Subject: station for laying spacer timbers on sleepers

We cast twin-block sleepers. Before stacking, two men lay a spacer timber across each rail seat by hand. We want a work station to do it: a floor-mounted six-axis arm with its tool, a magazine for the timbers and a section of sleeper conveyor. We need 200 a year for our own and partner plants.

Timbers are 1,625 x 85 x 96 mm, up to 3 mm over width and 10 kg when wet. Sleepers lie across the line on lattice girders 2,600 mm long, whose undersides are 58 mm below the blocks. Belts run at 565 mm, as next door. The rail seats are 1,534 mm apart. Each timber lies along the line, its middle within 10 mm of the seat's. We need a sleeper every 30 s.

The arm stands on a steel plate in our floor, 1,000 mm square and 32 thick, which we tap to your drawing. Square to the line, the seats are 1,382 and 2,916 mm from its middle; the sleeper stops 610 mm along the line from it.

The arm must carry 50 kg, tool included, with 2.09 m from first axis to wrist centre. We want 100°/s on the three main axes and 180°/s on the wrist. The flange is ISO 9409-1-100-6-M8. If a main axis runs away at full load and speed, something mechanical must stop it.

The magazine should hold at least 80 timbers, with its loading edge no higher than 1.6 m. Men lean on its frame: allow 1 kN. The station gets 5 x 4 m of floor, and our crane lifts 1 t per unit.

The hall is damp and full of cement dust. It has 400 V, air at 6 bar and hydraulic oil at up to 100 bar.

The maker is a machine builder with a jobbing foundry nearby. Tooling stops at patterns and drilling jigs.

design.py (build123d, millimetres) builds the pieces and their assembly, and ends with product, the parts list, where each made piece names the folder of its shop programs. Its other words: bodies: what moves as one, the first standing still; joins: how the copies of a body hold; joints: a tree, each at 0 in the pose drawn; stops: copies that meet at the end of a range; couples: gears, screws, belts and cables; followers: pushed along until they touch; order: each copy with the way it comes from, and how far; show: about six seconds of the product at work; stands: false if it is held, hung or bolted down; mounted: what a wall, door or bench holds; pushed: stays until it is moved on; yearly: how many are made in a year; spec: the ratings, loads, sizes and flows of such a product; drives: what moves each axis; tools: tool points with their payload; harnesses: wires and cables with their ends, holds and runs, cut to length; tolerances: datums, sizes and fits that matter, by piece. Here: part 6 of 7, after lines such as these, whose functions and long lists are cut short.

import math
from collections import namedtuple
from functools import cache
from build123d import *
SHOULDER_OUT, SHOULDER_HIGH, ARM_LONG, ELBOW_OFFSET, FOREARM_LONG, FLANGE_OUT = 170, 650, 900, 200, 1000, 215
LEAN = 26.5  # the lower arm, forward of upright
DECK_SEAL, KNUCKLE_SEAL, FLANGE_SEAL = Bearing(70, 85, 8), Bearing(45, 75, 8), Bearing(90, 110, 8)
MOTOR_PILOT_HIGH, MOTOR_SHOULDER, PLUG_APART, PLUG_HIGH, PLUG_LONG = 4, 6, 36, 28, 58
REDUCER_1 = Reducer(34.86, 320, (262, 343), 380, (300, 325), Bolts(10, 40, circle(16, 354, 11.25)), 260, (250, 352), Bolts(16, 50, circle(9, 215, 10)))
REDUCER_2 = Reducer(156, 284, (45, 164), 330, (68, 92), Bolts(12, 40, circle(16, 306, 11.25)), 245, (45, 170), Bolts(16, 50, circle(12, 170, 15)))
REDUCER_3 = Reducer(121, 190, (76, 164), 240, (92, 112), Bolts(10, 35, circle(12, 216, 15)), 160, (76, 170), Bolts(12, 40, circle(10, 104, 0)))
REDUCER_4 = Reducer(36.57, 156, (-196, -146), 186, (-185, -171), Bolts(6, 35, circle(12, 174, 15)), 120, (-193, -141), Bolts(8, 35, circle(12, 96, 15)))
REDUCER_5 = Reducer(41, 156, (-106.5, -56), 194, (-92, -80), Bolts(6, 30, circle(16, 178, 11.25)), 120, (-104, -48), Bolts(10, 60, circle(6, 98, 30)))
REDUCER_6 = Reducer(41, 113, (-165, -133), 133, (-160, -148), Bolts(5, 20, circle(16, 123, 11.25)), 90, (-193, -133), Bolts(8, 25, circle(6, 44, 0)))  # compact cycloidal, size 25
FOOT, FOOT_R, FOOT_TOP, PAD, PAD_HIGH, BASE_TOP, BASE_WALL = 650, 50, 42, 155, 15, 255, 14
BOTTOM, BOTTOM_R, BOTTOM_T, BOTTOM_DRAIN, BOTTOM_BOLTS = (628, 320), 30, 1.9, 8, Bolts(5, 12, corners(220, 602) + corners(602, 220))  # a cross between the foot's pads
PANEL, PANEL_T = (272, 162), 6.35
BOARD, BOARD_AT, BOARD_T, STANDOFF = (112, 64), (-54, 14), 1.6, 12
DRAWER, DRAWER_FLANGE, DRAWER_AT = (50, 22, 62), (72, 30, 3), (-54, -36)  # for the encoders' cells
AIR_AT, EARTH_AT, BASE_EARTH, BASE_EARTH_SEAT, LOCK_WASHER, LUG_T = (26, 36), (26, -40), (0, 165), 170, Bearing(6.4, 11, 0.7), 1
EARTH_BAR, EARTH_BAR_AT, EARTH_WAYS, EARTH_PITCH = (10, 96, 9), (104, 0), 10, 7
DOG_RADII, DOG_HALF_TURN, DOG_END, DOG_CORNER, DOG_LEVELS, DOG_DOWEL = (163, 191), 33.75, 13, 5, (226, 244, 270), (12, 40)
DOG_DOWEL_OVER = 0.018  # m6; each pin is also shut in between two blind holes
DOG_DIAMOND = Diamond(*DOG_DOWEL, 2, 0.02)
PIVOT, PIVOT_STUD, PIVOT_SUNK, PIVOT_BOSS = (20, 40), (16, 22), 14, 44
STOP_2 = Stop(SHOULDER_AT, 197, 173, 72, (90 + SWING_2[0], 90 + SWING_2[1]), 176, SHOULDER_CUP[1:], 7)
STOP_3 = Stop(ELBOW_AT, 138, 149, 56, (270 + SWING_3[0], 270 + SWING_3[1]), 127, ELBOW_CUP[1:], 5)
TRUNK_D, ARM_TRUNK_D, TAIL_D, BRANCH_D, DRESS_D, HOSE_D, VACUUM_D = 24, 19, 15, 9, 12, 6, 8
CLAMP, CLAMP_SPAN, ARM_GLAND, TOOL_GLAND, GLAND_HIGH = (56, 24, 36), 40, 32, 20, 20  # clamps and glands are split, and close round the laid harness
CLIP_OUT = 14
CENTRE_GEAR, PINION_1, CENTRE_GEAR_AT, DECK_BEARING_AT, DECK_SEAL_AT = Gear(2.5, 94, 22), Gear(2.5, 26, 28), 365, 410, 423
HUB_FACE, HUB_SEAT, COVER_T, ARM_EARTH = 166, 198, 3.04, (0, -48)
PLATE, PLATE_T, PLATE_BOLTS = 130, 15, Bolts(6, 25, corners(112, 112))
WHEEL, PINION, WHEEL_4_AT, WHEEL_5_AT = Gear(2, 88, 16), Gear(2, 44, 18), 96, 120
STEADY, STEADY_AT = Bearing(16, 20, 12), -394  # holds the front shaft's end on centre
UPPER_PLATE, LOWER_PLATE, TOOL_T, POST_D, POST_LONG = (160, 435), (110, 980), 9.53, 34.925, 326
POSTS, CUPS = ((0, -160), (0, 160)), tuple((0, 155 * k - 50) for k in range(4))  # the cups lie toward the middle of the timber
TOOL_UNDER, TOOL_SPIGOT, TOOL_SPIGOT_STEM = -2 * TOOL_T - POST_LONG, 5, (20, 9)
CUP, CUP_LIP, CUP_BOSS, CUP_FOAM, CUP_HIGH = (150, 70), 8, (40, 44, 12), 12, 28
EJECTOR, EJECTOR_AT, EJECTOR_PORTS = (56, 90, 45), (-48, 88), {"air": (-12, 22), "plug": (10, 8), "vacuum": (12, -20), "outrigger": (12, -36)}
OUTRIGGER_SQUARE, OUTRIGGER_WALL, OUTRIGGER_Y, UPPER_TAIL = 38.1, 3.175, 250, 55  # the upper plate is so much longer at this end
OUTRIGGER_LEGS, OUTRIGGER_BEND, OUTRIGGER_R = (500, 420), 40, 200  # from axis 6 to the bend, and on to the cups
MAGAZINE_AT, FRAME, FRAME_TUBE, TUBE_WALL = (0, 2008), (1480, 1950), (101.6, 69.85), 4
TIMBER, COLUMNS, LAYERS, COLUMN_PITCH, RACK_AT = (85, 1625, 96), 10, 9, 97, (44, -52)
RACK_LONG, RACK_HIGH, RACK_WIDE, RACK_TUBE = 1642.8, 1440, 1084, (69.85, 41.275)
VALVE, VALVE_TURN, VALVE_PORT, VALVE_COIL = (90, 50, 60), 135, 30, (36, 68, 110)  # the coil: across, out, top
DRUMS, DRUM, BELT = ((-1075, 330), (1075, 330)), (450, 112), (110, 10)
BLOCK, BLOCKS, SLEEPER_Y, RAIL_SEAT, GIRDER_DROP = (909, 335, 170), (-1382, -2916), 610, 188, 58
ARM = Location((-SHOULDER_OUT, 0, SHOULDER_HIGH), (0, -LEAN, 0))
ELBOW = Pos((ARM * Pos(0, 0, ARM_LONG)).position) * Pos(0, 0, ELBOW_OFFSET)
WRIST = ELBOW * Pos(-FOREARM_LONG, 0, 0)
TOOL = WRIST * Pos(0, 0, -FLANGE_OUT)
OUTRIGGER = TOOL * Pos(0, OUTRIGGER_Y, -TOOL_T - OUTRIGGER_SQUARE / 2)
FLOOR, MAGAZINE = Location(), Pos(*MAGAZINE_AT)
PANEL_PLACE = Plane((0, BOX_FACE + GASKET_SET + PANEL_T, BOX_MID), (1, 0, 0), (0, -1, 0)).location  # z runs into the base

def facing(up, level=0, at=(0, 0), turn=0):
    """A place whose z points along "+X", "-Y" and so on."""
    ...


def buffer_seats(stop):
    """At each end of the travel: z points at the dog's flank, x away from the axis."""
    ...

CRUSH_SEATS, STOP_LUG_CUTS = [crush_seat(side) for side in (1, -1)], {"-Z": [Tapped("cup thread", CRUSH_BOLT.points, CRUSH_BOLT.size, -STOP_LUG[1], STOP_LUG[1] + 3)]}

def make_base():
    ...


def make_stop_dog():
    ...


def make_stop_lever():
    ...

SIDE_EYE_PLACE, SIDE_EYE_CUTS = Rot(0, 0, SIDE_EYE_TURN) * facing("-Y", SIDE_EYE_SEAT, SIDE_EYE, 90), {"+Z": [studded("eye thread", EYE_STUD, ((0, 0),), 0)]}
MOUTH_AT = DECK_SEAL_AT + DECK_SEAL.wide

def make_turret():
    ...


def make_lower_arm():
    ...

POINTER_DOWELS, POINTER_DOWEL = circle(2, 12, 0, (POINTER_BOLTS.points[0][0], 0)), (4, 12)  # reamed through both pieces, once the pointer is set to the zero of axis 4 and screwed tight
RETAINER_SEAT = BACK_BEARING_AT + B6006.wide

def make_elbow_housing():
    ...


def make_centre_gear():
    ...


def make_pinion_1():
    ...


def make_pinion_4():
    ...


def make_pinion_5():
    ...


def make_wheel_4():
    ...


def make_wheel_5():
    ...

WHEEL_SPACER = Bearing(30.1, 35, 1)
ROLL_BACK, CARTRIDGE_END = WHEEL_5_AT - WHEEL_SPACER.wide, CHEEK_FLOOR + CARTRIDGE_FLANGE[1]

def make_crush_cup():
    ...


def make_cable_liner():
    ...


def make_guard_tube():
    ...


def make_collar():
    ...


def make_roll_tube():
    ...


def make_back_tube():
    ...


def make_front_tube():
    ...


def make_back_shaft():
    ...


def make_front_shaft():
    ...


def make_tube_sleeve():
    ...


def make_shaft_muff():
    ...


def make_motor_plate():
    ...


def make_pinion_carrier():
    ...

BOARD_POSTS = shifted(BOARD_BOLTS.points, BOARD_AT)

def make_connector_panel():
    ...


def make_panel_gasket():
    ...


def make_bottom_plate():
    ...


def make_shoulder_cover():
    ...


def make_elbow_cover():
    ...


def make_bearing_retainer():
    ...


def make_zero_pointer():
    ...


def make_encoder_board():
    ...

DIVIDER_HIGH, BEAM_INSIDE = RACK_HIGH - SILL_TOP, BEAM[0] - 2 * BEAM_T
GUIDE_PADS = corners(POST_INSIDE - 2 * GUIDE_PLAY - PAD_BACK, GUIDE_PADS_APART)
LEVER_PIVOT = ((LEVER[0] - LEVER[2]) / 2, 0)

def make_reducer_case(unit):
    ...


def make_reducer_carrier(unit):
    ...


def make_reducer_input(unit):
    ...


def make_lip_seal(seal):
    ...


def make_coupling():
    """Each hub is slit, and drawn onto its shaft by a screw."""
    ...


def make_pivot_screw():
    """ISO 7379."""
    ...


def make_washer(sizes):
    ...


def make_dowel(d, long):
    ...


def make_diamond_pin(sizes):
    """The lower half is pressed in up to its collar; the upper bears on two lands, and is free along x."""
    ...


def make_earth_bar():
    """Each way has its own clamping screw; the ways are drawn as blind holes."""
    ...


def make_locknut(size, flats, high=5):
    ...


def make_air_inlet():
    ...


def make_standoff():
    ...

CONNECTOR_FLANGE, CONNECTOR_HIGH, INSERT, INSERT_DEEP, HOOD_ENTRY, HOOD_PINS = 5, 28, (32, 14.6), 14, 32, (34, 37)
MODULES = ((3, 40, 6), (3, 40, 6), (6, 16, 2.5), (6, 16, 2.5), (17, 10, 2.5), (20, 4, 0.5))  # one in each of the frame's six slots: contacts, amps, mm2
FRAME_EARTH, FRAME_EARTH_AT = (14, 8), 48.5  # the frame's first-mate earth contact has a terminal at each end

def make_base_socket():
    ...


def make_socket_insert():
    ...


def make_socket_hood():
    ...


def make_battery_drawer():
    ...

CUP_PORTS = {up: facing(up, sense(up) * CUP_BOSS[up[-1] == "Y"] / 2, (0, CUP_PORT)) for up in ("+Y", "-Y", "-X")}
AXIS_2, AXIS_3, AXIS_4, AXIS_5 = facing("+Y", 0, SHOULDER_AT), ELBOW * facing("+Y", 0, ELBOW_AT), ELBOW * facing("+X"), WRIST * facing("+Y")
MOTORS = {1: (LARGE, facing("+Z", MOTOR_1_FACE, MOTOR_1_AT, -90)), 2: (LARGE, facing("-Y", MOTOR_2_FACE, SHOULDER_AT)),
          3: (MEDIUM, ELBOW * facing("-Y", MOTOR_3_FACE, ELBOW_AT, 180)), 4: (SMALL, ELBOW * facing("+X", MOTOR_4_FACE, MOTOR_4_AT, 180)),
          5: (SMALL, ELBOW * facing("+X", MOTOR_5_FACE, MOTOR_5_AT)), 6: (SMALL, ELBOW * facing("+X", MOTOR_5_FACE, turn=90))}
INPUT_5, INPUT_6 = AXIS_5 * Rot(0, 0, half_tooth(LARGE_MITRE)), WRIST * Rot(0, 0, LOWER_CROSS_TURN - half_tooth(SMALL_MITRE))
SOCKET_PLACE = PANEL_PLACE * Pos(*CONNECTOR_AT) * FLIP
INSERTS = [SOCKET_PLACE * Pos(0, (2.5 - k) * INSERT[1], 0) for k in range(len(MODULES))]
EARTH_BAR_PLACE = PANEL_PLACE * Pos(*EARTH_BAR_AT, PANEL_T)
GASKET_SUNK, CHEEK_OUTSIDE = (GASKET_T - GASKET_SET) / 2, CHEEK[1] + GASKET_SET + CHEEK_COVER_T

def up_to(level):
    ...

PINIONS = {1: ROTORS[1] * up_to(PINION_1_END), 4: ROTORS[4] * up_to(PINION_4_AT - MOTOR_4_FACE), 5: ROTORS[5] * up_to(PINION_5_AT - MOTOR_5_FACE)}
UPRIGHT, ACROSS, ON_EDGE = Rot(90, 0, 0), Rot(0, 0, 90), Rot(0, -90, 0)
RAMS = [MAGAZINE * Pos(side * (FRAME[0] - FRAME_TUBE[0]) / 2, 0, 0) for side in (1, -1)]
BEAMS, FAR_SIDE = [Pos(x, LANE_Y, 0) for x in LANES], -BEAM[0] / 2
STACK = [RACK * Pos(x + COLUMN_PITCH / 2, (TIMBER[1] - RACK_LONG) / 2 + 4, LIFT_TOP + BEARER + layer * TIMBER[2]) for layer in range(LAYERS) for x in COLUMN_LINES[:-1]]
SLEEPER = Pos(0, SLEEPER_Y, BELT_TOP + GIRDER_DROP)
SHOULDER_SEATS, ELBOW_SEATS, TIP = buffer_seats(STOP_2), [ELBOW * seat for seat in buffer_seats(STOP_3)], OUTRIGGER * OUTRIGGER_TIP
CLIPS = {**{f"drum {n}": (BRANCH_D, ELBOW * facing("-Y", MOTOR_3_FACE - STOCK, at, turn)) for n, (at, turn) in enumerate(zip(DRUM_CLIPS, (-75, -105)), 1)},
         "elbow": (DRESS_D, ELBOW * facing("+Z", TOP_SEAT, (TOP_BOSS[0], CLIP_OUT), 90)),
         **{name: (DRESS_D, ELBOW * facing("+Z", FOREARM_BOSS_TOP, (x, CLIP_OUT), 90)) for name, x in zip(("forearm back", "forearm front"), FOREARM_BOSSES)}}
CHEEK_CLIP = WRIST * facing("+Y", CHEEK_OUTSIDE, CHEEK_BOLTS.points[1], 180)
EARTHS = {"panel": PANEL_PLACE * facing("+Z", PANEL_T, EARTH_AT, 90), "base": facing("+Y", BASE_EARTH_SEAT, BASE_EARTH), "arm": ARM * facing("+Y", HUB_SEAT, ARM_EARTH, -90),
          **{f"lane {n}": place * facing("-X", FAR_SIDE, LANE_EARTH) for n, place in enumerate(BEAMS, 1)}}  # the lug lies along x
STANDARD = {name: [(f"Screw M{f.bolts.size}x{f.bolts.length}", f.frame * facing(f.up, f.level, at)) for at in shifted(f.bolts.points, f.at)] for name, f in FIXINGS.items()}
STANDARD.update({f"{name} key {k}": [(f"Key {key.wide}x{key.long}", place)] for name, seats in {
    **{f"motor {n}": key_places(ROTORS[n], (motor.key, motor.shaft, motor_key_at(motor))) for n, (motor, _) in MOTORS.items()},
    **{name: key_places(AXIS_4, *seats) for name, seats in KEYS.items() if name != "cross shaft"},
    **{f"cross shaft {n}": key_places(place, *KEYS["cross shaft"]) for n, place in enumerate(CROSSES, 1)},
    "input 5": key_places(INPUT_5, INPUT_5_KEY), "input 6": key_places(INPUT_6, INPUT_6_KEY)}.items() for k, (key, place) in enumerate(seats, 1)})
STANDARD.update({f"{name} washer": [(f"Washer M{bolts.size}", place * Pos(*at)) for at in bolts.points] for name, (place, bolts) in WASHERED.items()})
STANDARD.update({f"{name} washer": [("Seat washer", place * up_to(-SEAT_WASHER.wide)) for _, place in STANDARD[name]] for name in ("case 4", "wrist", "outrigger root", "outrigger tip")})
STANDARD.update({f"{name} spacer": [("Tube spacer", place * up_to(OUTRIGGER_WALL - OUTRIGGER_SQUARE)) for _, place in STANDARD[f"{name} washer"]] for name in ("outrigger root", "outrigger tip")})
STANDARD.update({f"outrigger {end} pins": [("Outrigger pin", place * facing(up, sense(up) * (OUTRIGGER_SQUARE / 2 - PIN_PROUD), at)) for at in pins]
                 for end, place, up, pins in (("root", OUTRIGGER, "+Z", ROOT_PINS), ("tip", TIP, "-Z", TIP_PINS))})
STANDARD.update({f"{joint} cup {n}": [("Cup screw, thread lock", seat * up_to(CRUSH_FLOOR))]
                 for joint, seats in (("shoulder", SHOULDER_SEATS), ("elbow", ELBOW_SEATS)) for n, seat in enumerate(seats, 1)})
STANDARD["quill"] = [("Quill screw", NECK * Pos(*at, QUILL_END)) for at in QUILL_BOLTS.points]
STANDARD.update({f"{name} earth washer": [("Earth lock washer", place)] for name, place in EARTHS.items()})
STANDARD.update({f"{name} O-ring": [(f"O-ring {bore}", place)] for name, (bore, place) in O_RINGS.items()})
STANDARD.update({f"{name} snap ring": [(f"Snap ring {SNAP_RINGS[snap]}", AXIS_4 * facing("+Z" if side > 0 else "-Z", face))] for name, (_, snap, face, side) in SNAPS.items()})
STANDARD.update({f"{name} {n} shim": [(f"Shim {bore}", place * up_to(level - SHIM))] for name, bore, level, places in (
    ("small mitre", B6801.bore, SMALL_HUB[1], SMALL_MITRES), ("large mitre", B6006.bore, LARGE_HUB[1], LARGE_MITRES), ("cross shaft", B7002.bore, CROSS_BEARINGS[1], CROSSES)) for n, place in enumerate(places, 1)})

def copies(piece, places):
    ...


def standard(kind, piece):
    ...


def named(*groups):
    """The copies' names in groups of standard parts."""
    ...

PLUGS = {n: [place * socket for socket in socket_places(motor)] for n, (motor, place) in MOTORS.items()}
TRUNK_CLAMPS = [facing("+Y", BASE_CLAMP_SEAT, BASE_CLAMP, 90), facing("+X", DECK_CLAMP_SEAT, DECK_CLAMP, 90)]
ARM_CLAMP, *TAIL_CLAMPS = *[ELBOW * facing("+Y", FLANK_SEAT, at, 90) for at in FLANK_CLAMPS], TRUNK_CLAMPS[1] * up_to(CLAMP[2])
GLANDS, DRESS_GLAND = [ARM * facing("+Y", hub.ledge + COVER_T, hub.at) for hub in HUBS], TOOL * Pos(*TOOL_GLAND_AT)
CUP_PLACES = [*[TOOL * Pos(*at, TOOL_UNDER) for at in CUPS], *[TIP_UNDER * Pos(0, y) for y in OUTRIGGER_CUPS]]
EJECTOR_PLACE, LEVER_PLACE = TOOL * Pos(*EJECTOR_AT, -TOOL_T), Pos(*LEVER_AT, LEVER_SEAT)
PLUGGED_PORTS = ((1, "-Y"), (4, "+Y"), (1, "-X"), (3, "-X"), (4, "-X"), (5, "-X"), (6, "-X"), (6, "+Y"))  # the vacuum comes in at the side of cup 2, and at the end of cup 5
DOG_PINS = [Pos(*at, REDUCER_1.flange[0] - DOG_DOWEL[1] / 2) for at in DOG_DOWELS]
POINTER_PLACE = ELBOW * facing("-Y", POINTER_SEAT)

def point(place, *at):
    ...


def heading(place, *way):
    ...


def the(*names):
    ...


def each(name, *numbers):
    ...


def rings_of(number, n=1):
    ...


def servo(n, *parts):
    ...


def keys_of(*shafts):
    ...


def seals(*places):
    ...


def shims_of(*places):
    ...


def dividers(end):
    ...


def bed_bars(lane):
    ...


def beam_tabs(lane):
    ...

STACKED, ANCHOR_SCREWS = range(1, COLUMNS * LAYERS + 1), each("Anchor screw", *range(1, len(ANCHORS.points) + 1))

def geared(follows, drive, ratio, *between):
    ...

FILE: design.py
def reduced(n, follows, ratio, output):
    return {**geared(follows, f"j{n}", ratio, *the(f"Reducer {n} input", f"Reducer {n} {output}")), "unit": True}


# The wrist is coupled: the controller also turns the tilt tube with axis 4, and the inner shaft with axes 4 and 5; each is listed with its own axis only
COUPLES = [reduced(1, "centre gear", REDUCER_1.ratio, "carrier"), geared("rotor 1", "centre gear", -CENTRE_GEAR.teeth / PINION_1.teeth, *the("Pinion 1", "Centre gear")),
           reduced(2, "rotor 2", REDUCER_2.ratio, "carrier"), reduced(3, "rotor 3", REDUCER_3.ratio, "carrier"),
           reduced(4, "roll tube", REDUCER_4.ratio, "case"), geared("rotor 4", "roll tube", -WHEEL.teeth / PINION.teeth, *the("Pinion 4", "Wheel 4")),
           reduced(5, "input 5", REDUCER_5.ratio, "case"), geared("tilt tube", "input 5", 1, *each("Large mitre", 1, 2)),
           geared("rotor 5", "tilt tube", -WHEEL.teeth / PINION.teeth, *the("Pinion 5", "Wheel 5")),
           reduced(6, "input 6", REDUCER_6.ratio, "carrier"), geared("lower cross shaft", "input 6", 1, *each("Small mitre", 3, 4)),
           geared("upper cross shaft", "lower cross shaft", -1, *each("Cross gear", 1, 2)), geared("rotor 6", "upper cross shaft", -1, *each("Small mitre", 1, 2)),
           *[{"follows": f"idler {n}", "drive": f"drive drum {n}", "between": [f"Idler drum-{n}", f"Drum motor shell-{n}"], "belt": f"Belt-{n}"} for n in (1, 2)]]

RATINGS = {1: (1900, 4500, 140), 2: (3400, 8500, 115), 3: (1200, 3000, 130), 4: (260, 660, 225), 5: (290, 850, 220), 6: (130, 360, 320)}  # N m rated and peak, degrees a second
# Motor 6 turns with axis 4 as well as with axis 5; the lift's forces are those of both cylinders at the relief valve's 63 bar, and its brake is their load-holding valves
DRIVES = [*[{"joint": f"j{n}", "by": servo(n, "stator", "rotor"), "rated": rated, "peak": peak, "speed": speed, "brake": True, **({"with": f"j{n - 1}"} if n > 4 else {})}
            for n, (rated, peak, speed) in RATINGS.items()],
          {"joint": "lift", "by": the("Cylinder barrel", "Cylinder stage"), "rated": 35000, "peak": 39000, "speed": 30, "brake": True},
          {"joint": "top lift", "by": the("Cylinder stage", "Cylinder rod"), "rated": 10200, "peak": 11400, "speed": 100, "brake": True},
          *[{"joint": f"drive drum {n}", "by": [f"Drum motor axle-{n}", f"Drum motor shell-{n}"], "rated": 600, "peak": 1200, "speed": 60, "brake": True} for n in (1, 2)]]


# ---------------------------------------------------------------- order of assembly

def put(names, side=None, travel=400):
    """side: "+X" and so on, a direction, or a tuple of moves from the piece's place outward."""
    step = {"put": [names] if isinstance(names, str) else names}
    if isinstance(side, tuple):
        return {**step, "path": list(side)}
    return {**step, "from": heading(facing(side)) if isinstance(side, str) else side, "travel": travel} if side else step


def put_in(group, travel=400):
    return put(named(group), heading(STANDARD[group][0][1]), travel)


def washer_and_screw(group):
    return put_in(f"{group} washer"), put_in(group)


def key_in(shaft, *numbers):
    groups = [f"{shaft} key {k}" for k in numbers or (1,)]
    return put(named(*groups), heading(STANDARD[groups[0]][0][1], 1, 0, 0), 150)


def built(name, side, travel, *steps):
    """A group that is built on the bench, and then fitted."""
    return [{"group": name, "steps": list(steps)}, put(f"@{name}", side, travel)]


def servo_fitted(n, side, *steps):
    seat = f"motor {n}" if n < 4 else f"plate {n}"
    return [put_in(f"{seat} O-ring", 500), *built(f"motor {n}", side, 500, put(servo(n)), key_in(f"motor {n}"), *steps), put_in(seat, 500)]


def on_plate(n, plate):
    return put(seals(f"motor {n}"), "-X"), put(plate, "-X"), put_in(f"motor {n}")


def reducer(n, *parts):
    return the(*[f"Reducer {n} {part}" for part in parts or ("case", "carrier", "input")])


def on_abutments(name, stop):
    return [put(f"{name}-{n}", heading(seat), 100) for n, seat in enumerate(buffer_seats(stop), 1)]


def cross_drive(n):
    return [*built(f"cartridge {n}", "+Y", 250, put(f"Cartridge-{n}"), put(rings_of("7002", 2 * n - 1), "-Y"), put(f"Cross shaft-{n}", "+Y"), put_in(f"cross shaft {n} shim"), put(rings_of("7002", 2 * n), "+Y"),
                   put(shims_of(f"small mitre {n + 1}"), "-Y"), key_in(f"cross shaft {n}", 1, 2), put(f"Small mitre-{n + 1}", "-Y"), *washer_and_screw(f"small mitre {n + 1}")), put_in(f"cartridge {n}")]


def conveyor_lane(n):
    """The beam is welded and painted first; drums and belt go in, and come out, at its open ends."""
    return built(f"lane {n}", "+Y", 2800, put(f"Far cheek-{n}"), put(f"Beam floor-{n}", "+X"), put(bed_bars(n), "+X"), put(f"Belt bed-{n}", "+Z"), put(f"Near cheek-{n}", "+X"),
                 put([f"Jack lug-{n}", *beam_tabs(n)], "-X"), put([f"Drum motor axle-{n}", f"Drum motor shell-{n}"], "+Y", 600), put_in(f"drum motor {n}"),
                 put([f"Idler axle-{n}", f"Idler drum-{n}"], "-Y", 600), put(f"Idler block-{n}", "-X"), put_in(f"idler {n}"), {**put(f"Belt-{n}"), "in_place": "threaded"},
                 *built(f"jack {n}", ([0, 70, 0], [-200, 0, 0]), 0, put(f"Jack screw-{n}"), put(f"Jack nut-{n}", "-Y")), *washer_and_screw(f"lane {n} earth"))


TURRET_STEPS = [
    put("Turret-1"), put("Cable liner-1", "-Z"), put("Deck seal-1", "-Z"), put_in("reducer 1 O-ring"),
    *built("reducer 1", "-Z", 400, put(reducer(1)), *built("guard tube", "-Z", 400, put("Guard tube-1"), put_in("guard tube O-ring")), put_in("guard tube"),
           *built("centre gear", "+Z", 400, put("Centre gear-1"), put(rings_of("6816"), "+Z")), put_in("centre gear")), put_in("case 1"),
    *built("stop dog", "-Z", 400, put("Stop dog-1"), put(the("Dog dowel", "Dog diamond pin"), "+Z")), put_in("stop dog"),
    put(each("Grease plug", 1, 2), "+Z", 60), put(each("Grease plug", 3, 4), "-Y"), put("Lifting eye-1", heading(SIDE_EYE_PLACE)), put("Lifting eye-2", "+X"),
    *on_abutments("Shoulder crush cup", STOP_2), put_in("shoulder cup 1"), put_in("shoulder cup 2"), put_in("reducer 2 O-ring"), put(reducer(2, "case", "carrier"), "+Y"), put_in("case 2")]
ELBOW_STEPS = [
    put("Elbow housing-1"), put(rings_of("6006"), "+X"), put("Bearing retainer-1", "+X"), put_in("retainer"),
    *built("wrist drive", "-X", 700, put("Back tube-1"), put(rings_of("6801", 1), "+X"), put_in("back bearing snap ring"), put("Back shaft-1", "-X", 700),
           put(rings_of("6801", 2), "-X"), put_in("middle bearing snap ring"), put("Shaft muff-1", "-X"),
           *built("roll drive", "+X", 500, put("Roll tube-1"), key_in("roll tube"), put("Wheel 4-1", "+X"), put_in("wheel 4 snap ring"), put(rings_of("6806"), "+X")),
           put("Wheel spacer-1", "+X"), key_in("back tube"), put("Wheel 5-1", "+X")), put_in("back tube snap ring"),
    *built("reducer 4", "-X", 400, put("Collar-1"), put_in("collar O-ring"), put_in("reducer 4 O-ring"), put(reducer(4), "-X"), put_in("carrier 4")), put_in("collar"),
    put("Tube sleeve-1", "-X"), put(rings_of("6009"), "-X"), put_in("reducer 3 O-ring"), put(reducer(3, "case", "carrier"), "+Y"), put_in("case 3"),
    *on_abutments("Elbow crush cup", STOP_3), put_in("elbow cup 1"), put_in("elbow cup 2"),
    put(each("Grease plug", 5, 6) + the("End cap"), "-Y"), put(["Grease plug-7", "Lifting eye-3"], "+Z"), put("Grease plug-8", "-Z")]
WRIST_STEPS = [
    put("Tilt fork-1"), *built("knuckle", "+X", 400, put("Wrist housing-1"), put(rings_of("6009", 2), "+Y"), put("Knuckle seal-1", "+Y"), put_in("reducer 5 O-ring"), put("Grease plug-10", "+Z"),
                               put("Grease plug-11", "-Z")), put(each("Grease plug", 12, 13), "-X"),
    *built("reducer 5", "-Y", 250, put(reducer(5)), put(shims_of("large mitre 2"), "+Y"), put(keys_of("input 5"), (heading(INPUT_5, 4, 0, 0), [0, 100, 0])),
           put("Large mitre-2", "+Y"), *washer_and_screw("large mitre")), put_in("carrier 5"),
    put(seals("dome"), "-Y"), put("Wrist dome-1", "-Y"), put_in("case 5"), put("Dome plug-1", "-Y"), put_in("cartridge O-ring"), *cross_drive(1), *cross_drive(2),
    put("Cross gear-1", "+Y"), put("Cross gear-2", "+Y"), *washer_and_screw("cross gear 1"), *washer_and_screw("cross gear 2"),
    put("Cheek gasket-1", "+Y"), put("Cheek cover-1", "+Y"), put_in("cheek"),
    *built("reducer 6", "-Z", 250, put(reducer(6)), put_in("reducer 6 O-ring"), put(shims_of("small mitre 4"), "+Z"), key_in("input 6"), put("Small mitre-4", "+Z"), *washer_and_screw("small mitre 4"),
           put("Carrier cap-1", "-Z")), put_in("case 6"),
    *built("seal plate", "-Z", 250, put("Seal plate-1"), put("Flange seal-1", "-Z")), put_in("seal plate"), put("Tool flange-1", "-Z"), put_in("flange"), put("Dowel-1", "-Z"), put_in("quill O-ring"),
    *built("quill", "+X", 400, put("Quill-1"), put(rings_of("6006", 2), "-X"), put(rings_of("6006", 3), "+X"), put("Front tube-1", "+X"), put("Steady bush-1", "+X"),
           put(shims_of("large mitre 1"), "-X"), key_in("front tube"), put(rings_of("6801", 3), "-X"), put_in("front bearing snap ring"),
           put("Front shaft-1", "+X", 800), put("Mitre spacer-1", "-X"), put(shims_of("small mitre 1"), "-X"), key_in("front shaft"),
           put("Large mitre-1", "-X"), put_in("large mitre snap ring"), put("Small mitre-1", "-X"), *washer_and_screw("small mitre 1")), put_in("quill")]
PANEL_STEPS = [
    put("Connector panel-1"), put(the("Base socket", "Socket hood"), "+Y"), put_in("socket"), *[put(insert, "-Y") for insert in each("Socket insert", *range(1, len(MODULES) + 1))],
    put("Air inlet-1", "+Y"), put("Air inlet nut-1", "-Y"), *washer_and_screw("panel earth"), put("Earth bar-1", "-Y"), put_in("earth bar"),
    put("Battery drawer-1", "+Y"), put_in("drawer"), put(each("Standoff", 1, 2, 3, 4), "-Y"), put("Encoder board-1", "-Y"), put_in("board")]
MAGAZINE_STEPS = [  # the rack is welded round the lift and painted before the cylinders go in for good
    put("Frame end-1"), put(each("Frame side", 1, 2), "+Z"), put("Frame end-2", "+Z"), put(each("Cylinder bush", 1, 2) + each("Anchor tab", 1, 2, 3, 4), "+Z"),
    put("Rack sill-1", "+Z"), put(each("Rack post", 1, 2), "+Z"), *[put([f"Cylinder {part}-{n}" for part in ("barrel", "stage", "rod")], "+Z", 1600) for n in (1, 2)],
    *built("lift", "+Z", 1400, put("Lift plate-1"), put(each("Bearer", 1, 2), "+Z"), put(each("Yoke leg", 1, 2, 3, 4), "+Z"), put(each("Yoke beam", 1, 2), "+Z"),
           put(each("Yoke bush", 1, 2), "-Z", 500), put(each("Lift beam", 1, 2), "-Z"), put("Lift guide-1", "-Z")),
    put(each("Rack rail", 1, 2), "+Z"), put(each("Rack post", 3, 4), "-Z", 1600), put("Rack sill-2", "+Z", 1600), put("Sill plate-1", "+Z", 1600), put("Sill plate-2", ([0, 0, 30], [0, 500, 0])),
    put("Back wall-1", "+Z", 1600), put(dividers(1) + dividers(2), "+Z", 1600), put("Front bar-1", "-Y"),
    *[put(f"Guide pad-{n}", ([0, -math.copysign(140, y), 0], [1400, 0, 0])) for n, (y, _) in enumerate(GUIDE_PADS, 1)], *washer_and_screw("guide pads")]
ORDER = [
    put("Base-1"), put(each("Crush cup", 1, 2), "+Z"), *[put(named(f"crush cup {n}"), (heading(seat, 0, 0, 70), [0, 0, 200])) for n, seat in enumerate(CRUSH_SEATS, 1)],
    put("Stop lever-1", "+Z"), put("Pivot screw-1", "+Z"), *washer_and_screw("base earth"),
    *built("turret", "+Z", 400, *TURRET_STEPS), put_in("carrier 1"), put("Bottom plate-1", "-Z"), put_in("bottom plate"), put(ANCHOR_SCREWS, "+Z", 300),
    *servo_fitted(1, "+Z", put("Pinion 1-1", "-Z"), *washer_and_screw("pinion 1")),
    *servo_fitted(2, "-Y", put("Reducer 2 input-1", "+Y"), put_in("input 2")),
    put("Lower arm-1", "+Y"), put_in("carrier 2"), *washer_and_screw("arm earth"), *built("elbow", "-Y", 700, *ELBOW_STEPS), put_in("carrier 3"),
    *servo_fitted(3, "-Y", put("Reducer 3 input-1", "+Y"), put_in("input 3")),
    *built("forearm", "-X", 400, put("Forearm-1"), put("Forearm diamond pin-1", "+X"), put("Dowel-2", "-X")), put_in("case 4 washer", 700), put_in("case 4", 700),
    *built("wrist", "-X", 700, *WRIST_STEPS),  # the back tube and shaft are rocked from behind until the splines enter
    *[put(named(group)[first:first + 6], ([40, 0, 0], [0, 0, way])) for group in ("wrist washer", "wrist") for first, way in ((0, 300), (6, -300))],
    put("Zero pointer-1", "-Y"), put_in("pointer"), put(each("Pointer dowel", 1, 2), "-Y"),
    *servo_fitted(4, "+X", *on_plate(4, "Motor plate-1"), put("Pinion 4-1", "-X"), *washer_and_screw("pinion 4")),
    *servo_fitted(5, "+X", *on_plate(5, "Pinion carrier-1"), *built("pinion 5", "-X", 400, put("Pinion 5-1"), put(rings_of("6007"), "+X")), *washer_and_screw("pinion 5")),
    *servo_fitted(6, "+X", put("Coupling-1", "-X"), put_in("motor hub"), *on_plate(6, "Motor plate-2")), put_in("shaft hub"), put("Grease plug-9", "+Z"),
    *built("tool head", "-Z", 100, put("Upper tool plate-1"), put("Tool spigot-1", "+Z"), put_in("outrigger root pins"), put(each("Tool post", 1, 2), "-Z"), put(each("Post screw", 1, 2), "+Z"),
           put("Ejector-1", "-Z"), put_in("ejector")), put_in("tool"),
    *built("outrigger", "-Z", 100, put("Outrigger plate-1"), put_in("outrigger tip pins"), put("Outrigger-1", heading(TIP), 100), put(named("outrigger tip spacer"), heading(TIP, -1, 0, 0), 100),
           *washer_and_screw("outrigger tip"), put(each("Suction cup", 5, 6), heading(TIP, 0, 0, -1), 100), put_in("outrigger cups")),
    put(named("outrigger root spacer"), "-X", 200), *washer_and_screw("outrigger root"),
    put("Lower tool plate-1", "-Z"), put(each("Post screw", 3, 4), "-Z"), put(each("Suction cup", 1, 2, 3, 4), "-Z"), put_in("cups"),

    *[put(f"Port plug-{n}", heading(CUP_PLACES[cup - 1] * CUP_PORTS[side]), 60) for n, (cup, side) in enumerate(PLUGGED_PORTS, 1)],
    # The harness is made on a bench and drawn in through the base's window, plugs first; then its clamps, clips, half covers and glands are closed round it
    put("Trunk clamp-1", "+Y"), put_in("base clamp"), put("Trunk clamp-2", "+X"), put("Tail clamp-2", "+X"), put_in("deck clamp"),
    put(the("Arm clamp", "Tail clamp"), "+Y"), put_in("flank clamp 1"), put_in("flank clamp 2"), put(each("Cable clip", 1, 2), "-Y"), put_in("drum 1 clip"), put_in("drum 2 clip"),
    put(each("Hose clip", 1, 2, 3), "+Z"), put_in("elbow clip"), put_in("forearm back clip"), put_in("forearm front clip"), put("Hose clip-4", "+Y"), put_in("cheek clip"),
    put("Tool gland-1", "+Z"), put("Tool gland nut-1", "-Z", 100),
    *[step for n, cover in ((2, "Shoulder cover"), (3, "Elbow cover")) for step in (
        *[put(f"{cover}-{half}", ([0, 120, 0], heading(ARM, aside, 0, 0))) for half, aside in ((1, 400), (2, -400))], put_in(f"cover {n}"), put(f"Arm gland-{n - 1}", "+Y"), put_in(f"gland {n}"))],
    *[put([f"Power plug-{n}", f"Encoder plug-{n}"], heading(places[0]), 100) for n, places in PLUGS.items()],
    put("Panel gasket-1", "+Y"), *built("panel", "+Y", 400, *PANEL_STEPS), put_in("panel"),
    *built("magazine", "+Y", 500, *MAGAZINE_STEPS), *[put(each("Timber", *STACKED[k:k + COLUMNS]), "+Z", 1600) for k in range(0, len(STACKED), COLUMNS)],
    *conveyor_lane(1), *conveyor_lane(2),
    put(each("Sleeper block", 1, 2) + each("Lattice girder", 1, 2), "+Z", 150), put(each("Timber", STACKED[-1] + 1, STACKED[-1] + 2), "+Z", 150)]


# ---------------------------------------------------------------- wiring
# The cabinet, the power pack, and the cell's fence and sensors are left out
# The arm's rails all arrive at the base connector: modules x1 and x2 serve motors 1 and 2, x3 and x4 the other motors, x5 the brakes and the tool, and the screened x6 the encoders.
#   400 V three-phase from six servo drives: 13 A to motors 1 and 2, 6.5 A to motor 3, 3.8 A to motors 4 to 6, to plugs p1 to p6; the drives limit the peaks to 30, 16 and 11 A.
#     They are single 600 V wires, which bear the twist, in closed sleeves from the panel to the plugs.
#   24 V, 4.4 A from the six brake outputs, on BR+ and BR- to the same plugs. The cabinet's stop circuit takes away both rails, and the brakes fall in.
#   24 V, 0.2 A through J7 and the fuse of the encoder board to its converter, so that the length of the cabinet's cable doesn't count.
#     Its 5 V, 0.7 A go with each data pair through J1 to J6 to plugs s1 to s6, and 4.9 V reach the farthest encoder.
#     Each screen runs from its motor's plug to the board, which earths it to the panel through its standoffs and hands it on to x6.
#   4.5 V, 0.5 mA for the turn counters while the 5 V are off, from the cells in the panel's drawer through J8.
#   PE from the first-mate contact of the connector's frame to the panel's earth screw and to the earth bar. From the bar, each on a terminal of its own,
#     to the leading earth contact of each motor plug and to earth screws on base and lower arm; turret and elbow have theirs through the motors' frames.
#   Air at 6 bar through the inlet beside the connector to the ejector on the tool; one channel serves the lower plate and the other the outrigger, and the vacuum goes on from cup to cup.
#   24 V, 0.2 A from the controller to the ejector, with an output for each channel, which blows off by itself when it stops.
#     One channel works at a time, so their vacuum switches share one input, without which the arm doesn't lift.
#   400 V, 1.9 A and 24 V, 0.8 A for the brake, from each lane's inverter to its drum motor; the encoders keep the lanes in step. PE to an earth screw on each beam.
#   Oil from the power pack's flow divider, relieved at 63 bar, to the valve at the foot of each lift cylinder; 24 V, 0.9 A open both valves, and the load lowers the lift.

def held(copy, place, *at, along=(0, 1, 0)):
    return {"by": copy, "at": point(place, *at), "along": heading(place, *along)}


def clipped(copy, bore, place):
    return held(copy, place, CLIP_OUT, 0, bore / 2 + 2.5)


def plugged(n, kind, series):
    place = PLUGS[n][kind == "Encoder"]
    return {"on": servo(n, "brake")[0], "drawn": f"{kind} plug-{n}", "by": series, "at": point(place, 0, -PLUG_LONG, PLUG_HIGH), "out": heading(place, 0, -1, 0), "keyed": "by length and axis number"}


def inserted(n):
    pins, amps, size = MODULES[n - 1]
    return {"on": "Base socket-1", "drawn": f"Socket insert-{n}", "by": f"heavy-duty {pins}", "at": point(INSERTS[n - 1], 0, 0, -INSERT_DEEP), "out": [0, -1, 0], "amps": amps, "mm2": size, "keyed": "by slot number"}


def frame_earth(side):
    return {"on": "Base socket-1", "by": "ferrule", "at": point(SOCKET_PLACE, 0, side * FRAME_EARTH_AT, -INSERT_DEEP), "out": [0, -1, 0]}


def earth_ways(first, count):
    """Neighbouring terminals of the earth bar."""
    middle = (first + (count - EARTH_WAYS) / 2 - 1) * EARTH_PITCH
    return {"on": "Earth bar-1", "by": "ferrule", "at": point(EARTH_BAR_PLACE, 0, middle, EARTH_BAR[2]), "out": [0, -1, 0], "row": heading(EARTH_BAR_PLACE, 0, 1, 0), "pitch": EARTH_PITCH}


def earthed(name):
    place = EARTHS[name]
    return {"on": named(f"{name} earth")[0], "by": "ring M6", "at": point(place, 0, 0, LOCK_WASHER.wide), "out": heading(place, 1, 0, 0), "row": heading(place)}


def fitting(copy, place, at, out):
    return {"on": copy, "by": "fitting", "at": point(place, *at), "out": heading(place, *out)}


def led(place, *points):
    return [point(place, *at) for at in points]


def sleeved(*via):
    return {"via": list(via), "cover": "sleeve"}


def wrapped(*via):
    return {"via": list(via), "cover": "spiral"}


def cores(*rows, first=1):
    """Rows of (net, colour, amps), from a pin of the first end to pin 1 of the second."""
    return [[net, str(first + k), str(k + 1), colour, amps] for k, (net, colour, amps) in enumerate(rows)]


def hose(start, end, d=HOSE_D):
    return {"kind": f"PU hose {d}x{d - 2}", "d": d, "from": start, "to": end}


def cup_port(n, side):
    return fitting(f"Suction cup-{n}", CUP_PLACES[n - 1] * CUP_PORTS[side], (0, 0, 0), (0, 0, 1))


def ejector_port(port):
    return fitting("Ejector-1", EJECTOR_PLACE, (*EJECTOR_PORTS[port], -EJECTOR[2]), (0, 0, -1))


def vacuum_link(n):
    """The length is the free one, between the ports' mouths."""
    apart = round((CUP_PLACES[n].position - CUP_PLACES[n - 1].position).length)
    return {"name": f"Vacuum {n}", "ends": {"a": cup_port(n, "+Y"), "b": cup_port(n + 1, "-Y")}, "runs": [["a", apart - CUP_BOSS[1] + 2, "b"]], "cables": [hose("a", "b", VACUUM_D)]}


def drum_lead(n, place):
    x, (y, z) = -BEAM_INSIDE / 2, DRUMS[1]
    sockets = {end: {"on": f"Drum motor axle-{n}", "by": plug, "at": point(place, x, y + aside, z), "out": [-1, 0, 0]} for end, plug, aside in (("m", "M17 6", -11), ("e", "M12 5", 15))}
    ducts = {end: {"by": "open", "at": point(place, x - 125, y + aside, 10), "out": [0, 0, 1]} for end, aside in (("duct", -11), ("signal duct", 40))}
    return {"name": f"Drum motor {n}", "ends": {**sockets, **ducts, "pe": earthed(f"lane {n}")},
            "runs": [["m", 375, "duct"], ["e", 375, "signal duct"], ["pe", 250, "duct"]], "wires": [["PE", "duct.7", "pe.1", "2.5 mm2 green-yellow flex"]],
            "cables": [{"kind": "6x1.5 screened cable", "d": 10, "from": "duct", "to": "m",
                        "cores": [[net, str(pin), str(pin), colour, amps] for pins, amps in ((PHASES, 1.9), ([EARTH], 0), (BRAKE, 0.8)) for net, pin, colour in pins]},
                       {"kind": "4x0.25 screened cable", "d": 5.2, "from": "signal duct", "to": "e",
                        "cores": cores(("+24V", "brown", 0.05), ("A", "white", 0.01), ("0V", "blue", 0.05), ("B", "black", 0.01))}]}


def oil_line(n, place):
    valve, barrel = place * up_to(FRAME_TUBE[1]) * Rot(0, 0, VALVE_TURN), f"Cylinder barrel-{n}"
    ducts = {end: {"by": "open", "at": point(valve, VALVE[0] + out, 0, 5 - FRAME_TUBE[1]), "out": [0, 0, 1]} for end, out in (("duct", 125), ("cable duct", 160))}
    return {"name": f"Lift oil {n}", "ends": {"ram": fitting(barrel, valve, (VALVE[0], 0, VALVE_PORT), (1, 0, 0)), **ducts,
                                              "coil": {**fitting(barrel, valve, (VALVE_COIL[1] + VALVE_COIL[0] / 2, 0, VALVE_COIL[2] - 20), (1, 0, 0)), "by": "M12 4"}},
            "runs": [["ram", 180, "duct"], ["coil", 235, "cable duct"]],
            "cables": [{"kind": "hydraulic hose 12x6", "d": 12, "from": "duct", "to": "ram"},
                       {"kind": "2x0.5 cable", "d": 5, "from": "cable duct", "to": "coil", "cores": [["LOWER", "1", "4", "brown", 0.9], ["0V", "2", "3", "blue", 0.9]]}]}


def feed_pin(n, k):
    """The base connector's contact for phase k of a motor."""
    return f"x{n}.{k}" if n < 3 else f"x{(n + 3) // 2}.{k + 3 * (1 - n % 2)}"


# Net, contact and colour in the 5 + PE insert of a round servo power plug: its position 3 is the leading earth contact, bonded to the shell
PHASES, EARTH, BRAKE = (("U", 1, "brown"), ("V", 2, "black"), ("W", 6, "grey")), ("PE", 3, "green-yellow"), (("BR+", 4, "red"), ("BR-", 5, "blue"))
SCREEN = ("SCREEN", "grey", 0)
FEEDS = {1: (4, 13, 1.1), 2: (4, 13, 1.1), 3: (1.5, 6.5, 0.7), 4: (0.75, 3.8, 0.5), 5: (0.75, 3.8, 0.5), 6: (0.75, 3.8, 0.5)}  # mm2, amps of motor and brake
PAIRS = {n: ((f"SD{n}_P", "blue", 0.02), (f"SD{n}_N", "violet", 0.02)) for n in MOTORS}
ARM_HARNESS = {
    "name": "Arm", "after": f"Port plug-{len(PLUGGED_PORTS)}",
    "ends": {**{f"x{n}": inserted(n) for n in range(1, len(MODULES))}, "bar": earth_ways(1, 8), "pe2": earthed("base"), "pe3": earthed("arm"),
             "air": fitting("Air inlet-1", PANEL_PLACE, (*AIR_AT, 22), (0, 0, 1)),
             "feed": ejector_port("air"), "valves": {**ejector_port("plug"), "by": "M12 5"},
             **{f"j{n}": {"board": "Encoder board-1", "ref": f"J{n}", "keyed": "by axis number"} for n in MOTORS},
             **{f"p{n}": plugged(n, "Power", "M23 6") for n in MOTORS}, **{f"s{n}": plugged(n, "Encoder", "M17 8") for n in MOTORS}},
    "holds": {**{name: held(copy, place, 0, 0, 3, along=(0, 0, 1)) for name, copy, place in zip(("shoulder", "elbow", "tool"), ("Arm gland-1", "Arm gland-2", "Tool gland-1"), [*GLANDS, DRESS_GLAND])},
              **{name: held(copy, place, 0, 0, CLAMP[2] / 2) for name, copy, place in zip(
                  ("base", "deck", "flank", "tail", "turret"), each("Trunk clamp", 1, 2) + the("Arm clamp") + each("Tail clamp", 1, 2), [*TRUNK_CLAMPS, ARM_CLAMP, *TAIL_CLAMPS])},
              **{f"drum {n}": clipped(f"Cable clip-{n}", *CLIPS[f"drum {n}"]) for n in (1, 2)},
              **{f"hose {n}": clipped(f"Hose clip-{n}", *CLIPS[name]) for n, name in enumerate(("elbow", "forearm back", "forearm front"), 1)},
              "hose 4": clipped("Hose clip-4", DRESS_D, CHEEK_CLIP),
              "y2": {"at": [55, 250, 92], "along": [-1, -0.7, -0.2]},
              "y3": {"at": [55, 252, 125], "along": [-1, -0.7, -0.2]},
              "y1": {"at": [32, -70, 540], "along": [0, -1, 0.2]},
              "y4": {"at": point(ELBOW, 272, -130, -68), "along": [-0.2, -1, 0]},
              "y5": {"at": point(ELBOW, 325, 92, -105), "along": [1, -0.3, -0.8]},
              "y6": {"at": point(ELBOW, 320, 35, 76), "along": [1, -0.8, 0.1]}},
    "runs": [["x1", 80, "y2"], ["x2", 80, "y2"], ["bar", 95, "y2"], ["x3", 75, "y3"], ["x4", 80, "y3"], ["x5", 85, "y3"],
             sleeved("y2", 250, [-80, 225, 85], "base"), sleeved("y3", 260, [-85, 230, 110], "base"), ["air", 350, [-20, 240, 150], [-90, 215, 130], "base"],  # slack to take the panel off
             *[[f"j{n}", 355, [30, 240, 160], [-20, 215, 135], [-95, 205, 120], "base"] for n in MOTORS],
             ["bar", 330, [105, 220, 120], [80, 150, 160], "pe2"], ["shoulder", 125, "pe3"],
             sleeved("base", 840, [80, 140, 90], [75, 45, 65], [20, 0, 85], [0, 0, 160], [0, 0, 440], "deck"),  # a loose sleeve across axis 1, in which each cable twists by itself
             sleeved("deck", 260, [-5, 215, 490], [40, 245, 470], [75, 205, 490], "turret", 230, [33, 40, 535], "y1"),
             sleeved("y1", 215, "p1"), ["y1", 190, "s1"], sleeved("y1", 265, [36, -172, 610], "p2"), ["y1", 245, [36, -172, 585], "s2"],
             sleeved("deck", 605, [12, 330, 512], [-79, 455, 577], "shoulder"),
             sleeved("shoulder", 1055, *led(ARM, (0, 228, 56), (0, 300, 300), (0, 320, 620), (0, 240, 842)), "elbow"),
             sleeved("elbow", 720, *led(ELBOW, (-50, 455, -110), (-100, 350, 10), (-90, 190, 40)), "flank"),
             sleeved("flank", 145, "tail"),
             sleeved("flank", 490, *led(ELBOW, (112, 122, -25), (140, 96, -100), (150, 80, -200), (140, 10, -255)), "drum 1", 140, "drum 2", 200, "p3"), ["drum 2", 225, "s3"],
             sleeved("tail", 370, *led(ELBOW, (268, 95, -35), (284, 30, -66)), "y4", 125, "p4"), ["y4", 165, "s4"],
             sleeved("tail", 215, "y5", 80, "p5"), ["y5", 90, "s5"], sleeved("tail", 190, "y6", 100, "p6"), ["y6", 82, "s6"],
             wrapped("flank", 255, *led(ELBOW, (115, 90, 90)), "hose 1", 1145, *led(ELBOW, (-120, 110, 170), (-330, 300, -150), (-290, 110, 90)), "hose 2", 330, "hose 3",
                     520, *led(WRIST, (170, 70, 130), (80, 170, 200)), "hose 4", 1250, *led(WRIST, (20, 200, -70), (-60, 440, -220), (-240, 420, -150), (-80, 250, -110)), "tool"),
             ["tool", 190, "feed"], ["tool", 180, "valves"]],
    "wires": [*[[f"{net}{n}", feed_pin(n, k), f"p{n}.{pin}", f"{size} mm2 {colour} PTFE 600 V flex", amps] for n, (size, amps, _) in FEEDS.items() for k, (net, pin, colour) in enumerate(PHASES, 1)],
              *[[f"{net}{n}", f"x5.{2 * n + k}", f"p{n}.{pin}", f"0.5 mm2 {colour} PTFE 600 V flex", amps] for n, (_, _, amps) in FEEDS.items() for k, (net, pin, colour) in enumerate(BRAKE, -1)],
              *[["PE", f"bar.{n}", f"p{n}.{EARTH[1]}", f"{size} mm2 green-yellow PTFE 600 V flex"] for n, (size, _, _) in FEEDS.items()],
              *[["PE", f"bar.{5 + n}", f"pe{n}.1", f"{size} mm2 green-yellow PTFE flex"] for n, size in ((2, 2.5), (3, 1.5))]],
    "cables": [*[{"kind": "7x0.14 screened robot cable", "d": 5, "from": f"j{n}", "to": f"s{n}",
                  "cores": cores(SCREEN, ("VBAT", "brown", 0.01), ("GND", "white", 0.01), ("+5V", "red", 0.11), ("GND", "black", 0.11), *PAIRS[n])} for n in MOTORS],
               {"kind": "5x0.14 robot cable", "d": 4.2, "from": "x5", "to": "valves",
                "cores": cores(("+24V", "brown", 0.2), ("SUCTION_1", "white", 0.01), ("0V", "blue", 0.2), ("GRIPPED", "black", 0.01), ("SUCTION_2", "grey", 0.01), first=13)},
               hose("air", "feed")]}
PANEL_WIRING = [
    {"name": "Encoder trunk", "after": named("board")[0], "ends": {"x6": inserted(6), "j7": {"board": "Encoder board-1", "ref": "J7"}}, "runs": [["x6", 230, [10, 240, 168], "j7"]],
     "cables": [{"kind": "15x0.14 screened cable", "d": 7, "from": "x6", "to": "j7", "cores": cores(("+24V_IN", "red", 0.2), ("GND", "black", 0.2), *[core for n in MOTORS for core in PAIRS[n]], SCREEN)}]},
    {"name": "Panel earth", "after": named("board")[0], "ends": {"top": frame_earth(-1), "way": earth_ways(EARTH_WAYS, 1), "foot": frame_earth(1), "pe1": earthed("panel")},
     "runs": [["top", 60, "way"], ["foot", 75, "pe1"]], "wires": [["PE", "top.1", "way.1", "6 mm2 green-yellow PTFE flex"], ["PE", "foot.1", "pe1.1", "2.5 mm2 green-yellow PTFE flex"]]},
    {"name": "Cells", "after": named("board")[0], "runs": [["drawer", 110, "j8"]],
     "ends": {"drawer": {**fitting("Battery drawer-1", PANEL_PLACE, (*DRAWER_AT, DRAWER[2]), (0, 0, 1)), "by": "lead"}, "j8": {"board": "Encoder board-1", "ref": "J8"}},
     "wires": [["CELLS", "drawer.1", "j8.1", "AWG24 red", 0.01], ["GND", "drawer.2", "j8.2", "AWG24 black", 0.01]]}]
TOOL_VACUUM = {
    "name": "Tool vacuum", "ends": {"ejector": ejector_port("vacuum"), "cups": cup_port(2, "-X")},
    "holds": {"post": {"tie": "Tool post-2", "at": point(TOOL, -(POST_D + VACUUM_D) / 2 - 0.5, POSTS[1][1], -200), "along": [0, 0, 1]}},
    "runs": [["ejector", 200, "post", 270, *led(TOOL, (-60, 130, -280), (-100, 107, -325)), "cups"]],
    "cables": [hose("ejector", "cups", VACUUM_D)]}
HOSE_TIES = [*[(OUTRIGGER, x) for x in (110, 215, 320, 425)], *[(TIP, x) for x in (345, 240, 135)]]
OUTRIGGER_VACUUM = {
    "name": "Outrigger vacuum", "ends": {"ejector": ejector_port("outrigger"), "cups": cup_port(5, "-Y")},
    "holds": {f"t{n}": {"tie": "Outrigger-1", "at": point(place, x, -(OUTRIGGER_SQUARE + VACUUM_D) / 2 - 0.5, 0), "along": heading(place, 1, 0, 0)} for n, (place, x) in enumerate(HOSE_TIES, 1)},
    "runs": [["ejector", 305, *led(TOOL, (-10, 70, -110), (40, 170, -60)), "t1", 107, "t2", 107, "t3", 107, "t4", 146, "t5", 107, "t6", 107, "t7", 250, *led(TIP, (40, -40, -28), (2, 0, -38)), "cups"]],
    "cables": [hose("ejector", "cups", VACUUM_D)]}
HARNESSES = [ARM_HARNESS, *PANEL_WIRING, TOOL_VACUUM, OUTRIGGER_VACUUM, *[vacuum_link(n) for n in (1, 2, 3, 5)],
             *[drum_lead(n, place) for n, place in enumerate(BEAMS, 1)], *[oil_line(n, place) for n, place in enumerate(RAMS, 1)]]


# ---------------------------------------------------------------- show

def posed(x, y, z, tip=0):
    """Joint angles that hold the wrist centre at a point, the tool along y and tipped over toward -x."""
    out, high = math.hypot(x, y) - SHOULDER_OUT, z - SHOULDER_HIGH
    span, fore = math.hypot(out, high), math.hypot(FOREARM_LONG, ELBOW_OFFSET)
    lean = math.degrees(math.atan2(out, high) - math.acos((ARM_LONG ** 2 + span ** 2 - fore ** 2) / (2 * ARM_LONG * span)))
    rise = math.degrees(math.acos((ARM_LONG ** 2 + fore ** 2 - span ** 2) / (2 * ARM_LONG * fore)) - math.atan2(ELBOW_OFFSET, FOREARM_LONG)) - 90 - lean
    swing = math.degrees(math.atan2(-y, -x))
    roll, tilt, spin = (Rot(0, -rise, 0) * Rot(0, 0, -swing) * Rot(0, tip, 0)).orientation
    if tip > 90:  # the fork has passed through the forearm's line
        roll, tilt, spin = roll % 360 - 180, 180 - tilt, spin % 360 - 180
    return {f"j{n}": round(angle, 2) + 0.0 for n, angle in enumerate((swing, lean - LEAN, rise + lean - LEAN, roll, tilt, spin), 1)}


def over(x, y, z):
    """The lower plate's cups are level over a point."""
    return posed(x, y, z + CUP_HIGH - TOOL_UNDER + FLANGE_OUT)


def reaching(x, y, z):
    """The outrigger's cups are level, the outer one over a point."""
    return posed(*Vector(x, y, z) - (Rot(0, TIPPED, 0) * WRIST.inverse() * CUP_PLACES[-1] * up_to(-CUP_HIGH)).position, TIPPED)


LIFT_UP, PICK_Y, DRAW, CLEAR_HIGH = 20, 1285, 135, RACK_HIGH + TIMBER[2] + 30
NEAR_PICK = (point(STACK[-1])[0], PICK_Y, point(STACK[-1])[2] + TIMBER[2] + LIFT_UP)
FAR_PICK = point(STACK[-1 - COLUMNS // 2], 0, 0, TIMBER[2] + LIFT_UP)
NEAR_LAY, FAR_LAY = (point(SLEEPER, x, y, RAIL_SEAT + TIMBER[2]) for x, y in zip(BLOCKS, (PICK_Y - FAR_PICK[1], 0)))
NEAR_WAY, FAR_WAY = [(-1500, 100, 1100), (-950, 750, CLEAR_HIGH)], [(-2500, 800, 1400), (-1500, 1800, CLEAR_HIGH)]  # they keep the outrigger off the lower arm, and the timber off the rack
TIPPING, TIPPED = (-1350, 300, 2100, 75), 180 - OUTRIGGER_BEND  # the arm rises while the tool tips over, so that the outrigger swings clear of the conveyor


def cycle(grip, way, pick, lay):
    """Out along the way to the magazine, and back to a seat."""
    moves = [*[(at, 0.5) for at in way], ((*pick[:2], pick[2] + 35), 0.6), ((*pick[:2], pick[2] + 1), 0.2), ((*pick[:2], pick[2] + 25), 0.2), ((pick[0], pick[1] - DRAW, CLEAR_HIGH), 0.2),
             *zip(way[::-1], (0.6, 0.5)), *[((*lay[:2], lay[2] + up), seconds) for up, seconds in ((100, 0.4), (1, 0.2), (100, 0.2))]]
    return [{"move": {**grip(*at), "lift": LIFT_UP}, "seconds": seconds} for at, seconds in moves]


SHOW = [*cycle(over, NEAR_WAY, NEAR_PICK, NEAR_LAY), {"move": posed(*TIPPING), "seconds": 0.7}, *cycle(reaching, FAR_WAY, FAR_PICK, FAR_LAY), {"move": posed(*TIPPING), "seconds": 0.7},
        {"move": {f"j{n}": 0 for n in MOTORS}, "seconds": 0.5}]

if __name__ == "__main__":
    assembly = Compound(children=[
        FLOOR * make_base(),  # Base-1
        PANEL_PLACE * up_to(PANEL_T - GASKET_SUNK) * make_panel_gasket(),  # Panel gasket-1
        PANEL_PLACE * make_connector_panel(),  # Connector panel-1
        SOCKET_PLACE * make_base_socket(),  # Base socket-1
        *copies(make_socket_insert(), INSERTS),  # Socket insert
        SOCKET_PLACE * make_socket_hood(),  # Socket hood-1
        EARTH_BAR_PLACE * make_earth_bar(),  # Earth bar-1
        up_to(PAD_HIGH - BOTTOM_T) * make_bottom_plate(),  # Bottom plate-1
        PANEL_PLACE * facing("-Z", 0, AIR_AT) * make_air_inlet(),  # Air inlet-1
        PANEL_PLACE * facing("+Z", PANEL_T, AIR_AT) * make_locknut(12, 17),  # Air inlet nut-1
        PANEL_PLACE * Pos(*DRAWER_AT) * make_battery_drawer(),  # Battery drawer-1
        *standard("Earth lock washer", make_washer(LOCK_WASHER)),  # Earth lock washer
        *copies(make_standoff(), [PANEL_PLACE * facing("+Z", PANEL_T, at) for at in BOARD_POSTS]),  # Standoff
        PANEL_PLACE * facing("+Z", PANEL_T + STANDOFF, BOARD_AT) * make_encoder_board(),  # Encoder board-1
        LEVER_PLACE * ACROSS * Pos(-LEVER_PIVOT[0], 0) * make_stop_lever(),  # Stop lever-1
        LEVER_PLACE * up_to(-PIVOT_SUNK) * make_pivot_screw(),  # Pivot screw-1
        *copies(make_crush_cup(), CRUSH_SEATS),  # Crush cup
        FLOOR * make_stop_dog(),  # Stop dog-1
        DOG_PINS[0] * make_dowel(DOG_DOWEL[0] + DOG_DOWEL_OVER, DOG_DOWEL[1]),  # Dog dowel-1
        DOG_PINS[1] * make_diamond_pin(DOG_DIAMOND),  # Dog diamond pin-1
        FLOOR * make_guard_tube(),  # Guard tube-1
        FLOOR * make_reducer_carrier(REDUCER_1),  # Reducer 1 carrier-1
        FLOOR * make_reducer_case(REDUCER_1),  # Reducer 1 case-1
        FLOOR * make_reducer_input(REDUCER_1),  # Reducer 1 input-1
        FLOOR * make_centre_gear(),  # Centre gear-1

        FLOOR * make_turret(),  # Turret-1
        up_to(DECK_SEAL_AT) * make_lip_seal(DECK_SEAL),  # Deck seal-1
        up_to(MOUTH_AT) * make_cable_liner(),  # Cable liner-1
        PINIONS[1] * make_pinion_1(),  # Pinion 1-1
        AXIS_2 * make_reducer_case(REDUCER_2),  # Reducer 2 case-1
        AXIS_2 * Rot(0, 0, -LEAN) * make_reducer_carrier(REDUCER_2),  # Reducer 2 carrier-1
        AXIS_2 * make_reducer_input(REDUCER_2),  # Reducer 2 input-1
        ARM * make_lower_arm(),  # Lower arm-1
        *copies(make_shoulder_cover(), [GLANDS[0] * facing("+Z", -COVER_T, turn=turn) for turn in (0, 180)]),  # Shoulder cover
        *copies(make_elbow_cover(), [GLANDS[1] * facing("+Z", -COVER_T, turn=turn) for turn in (0, 180)]),  # Elbow cover
        AXIS_3 * make_reducer_case(REDUCER_3),  # Reducer 3 case-1
        AXIS_3 * Rot(0, 0, -LEAN) * make_reducer_carrier(REDUCER_3),  # Reducer 3 carrier-1
        AXIS_3 * make_reducer_input(REDUCER_3),  # Reducer 3 input-1
        ELBOW * make_elbow_housing(),  # Elbow housing-1
        POINTER_PLACE * make_zero_pointer(),  # Zero pointer-1
        *copies(make_dowel(*POINTER_DOWEL), [POINTER_PLACE * Pos(*at, -POINTER_DOWEL[1] / 2) for at in POINTER_DOWELS]),  # Pointer dowel
        *copies(make_motor_plate(), [MOTORS[n][1] * up_to(-PLATE_T) for n in (4, 6)]),  # Motor plate
        MOTORS[5][1] * up_to(-PLATE_T) * make_pinion_carrier(),  # Pinion carrier-1
        PINIONS[4] * make_pinion_4(),  # Pinion 4-1
        PINIONS[5] * make_pinion_5(),  # Pinion 5-1
        AXIS_4 * up_to(WHEEL_4_AT) * make_wheel_4(),  # Wheel 4-1
        AXIS_4 * up_to(WHEEL_5_AT) * make_wheel_5(),  # Wheel 5-1
        AXIS_4 * up_to(ROLL_BACK) * make_washer(WHEEL_SPACER),  # Wheel spacer-1
        AXIS_4 * up_to(RETAINER_SEAT) * make_bearing_retainer(),  # Bearing retainer-1
        AXIS_4 * make_coupling(),  # Coupling-1
        AXIS_4 * up_to(STEADY_AT) * make_washer(STEADY),  # Steady bush-1
        AXIS_4 * make_roll_tube(),  # Roll tube-1
        AXIS_4 * make_back_tube(),  # Back tube-1
        AXIS_4 * make_back_shaft(),  # Back shaft-1
        AXIS_4 * make_tube_sleeve(),  # Tube sleeve-1
        AXIS_4 * make_shaft_muff(),  # Shaft muff-1
        AXIS_4 * make_front_tube(),  # Front tube-1
        AXIS_4 * make_front_shaft(),  # Front shaft-1
        AXIS_4 * make_collar(),  # Collar-1
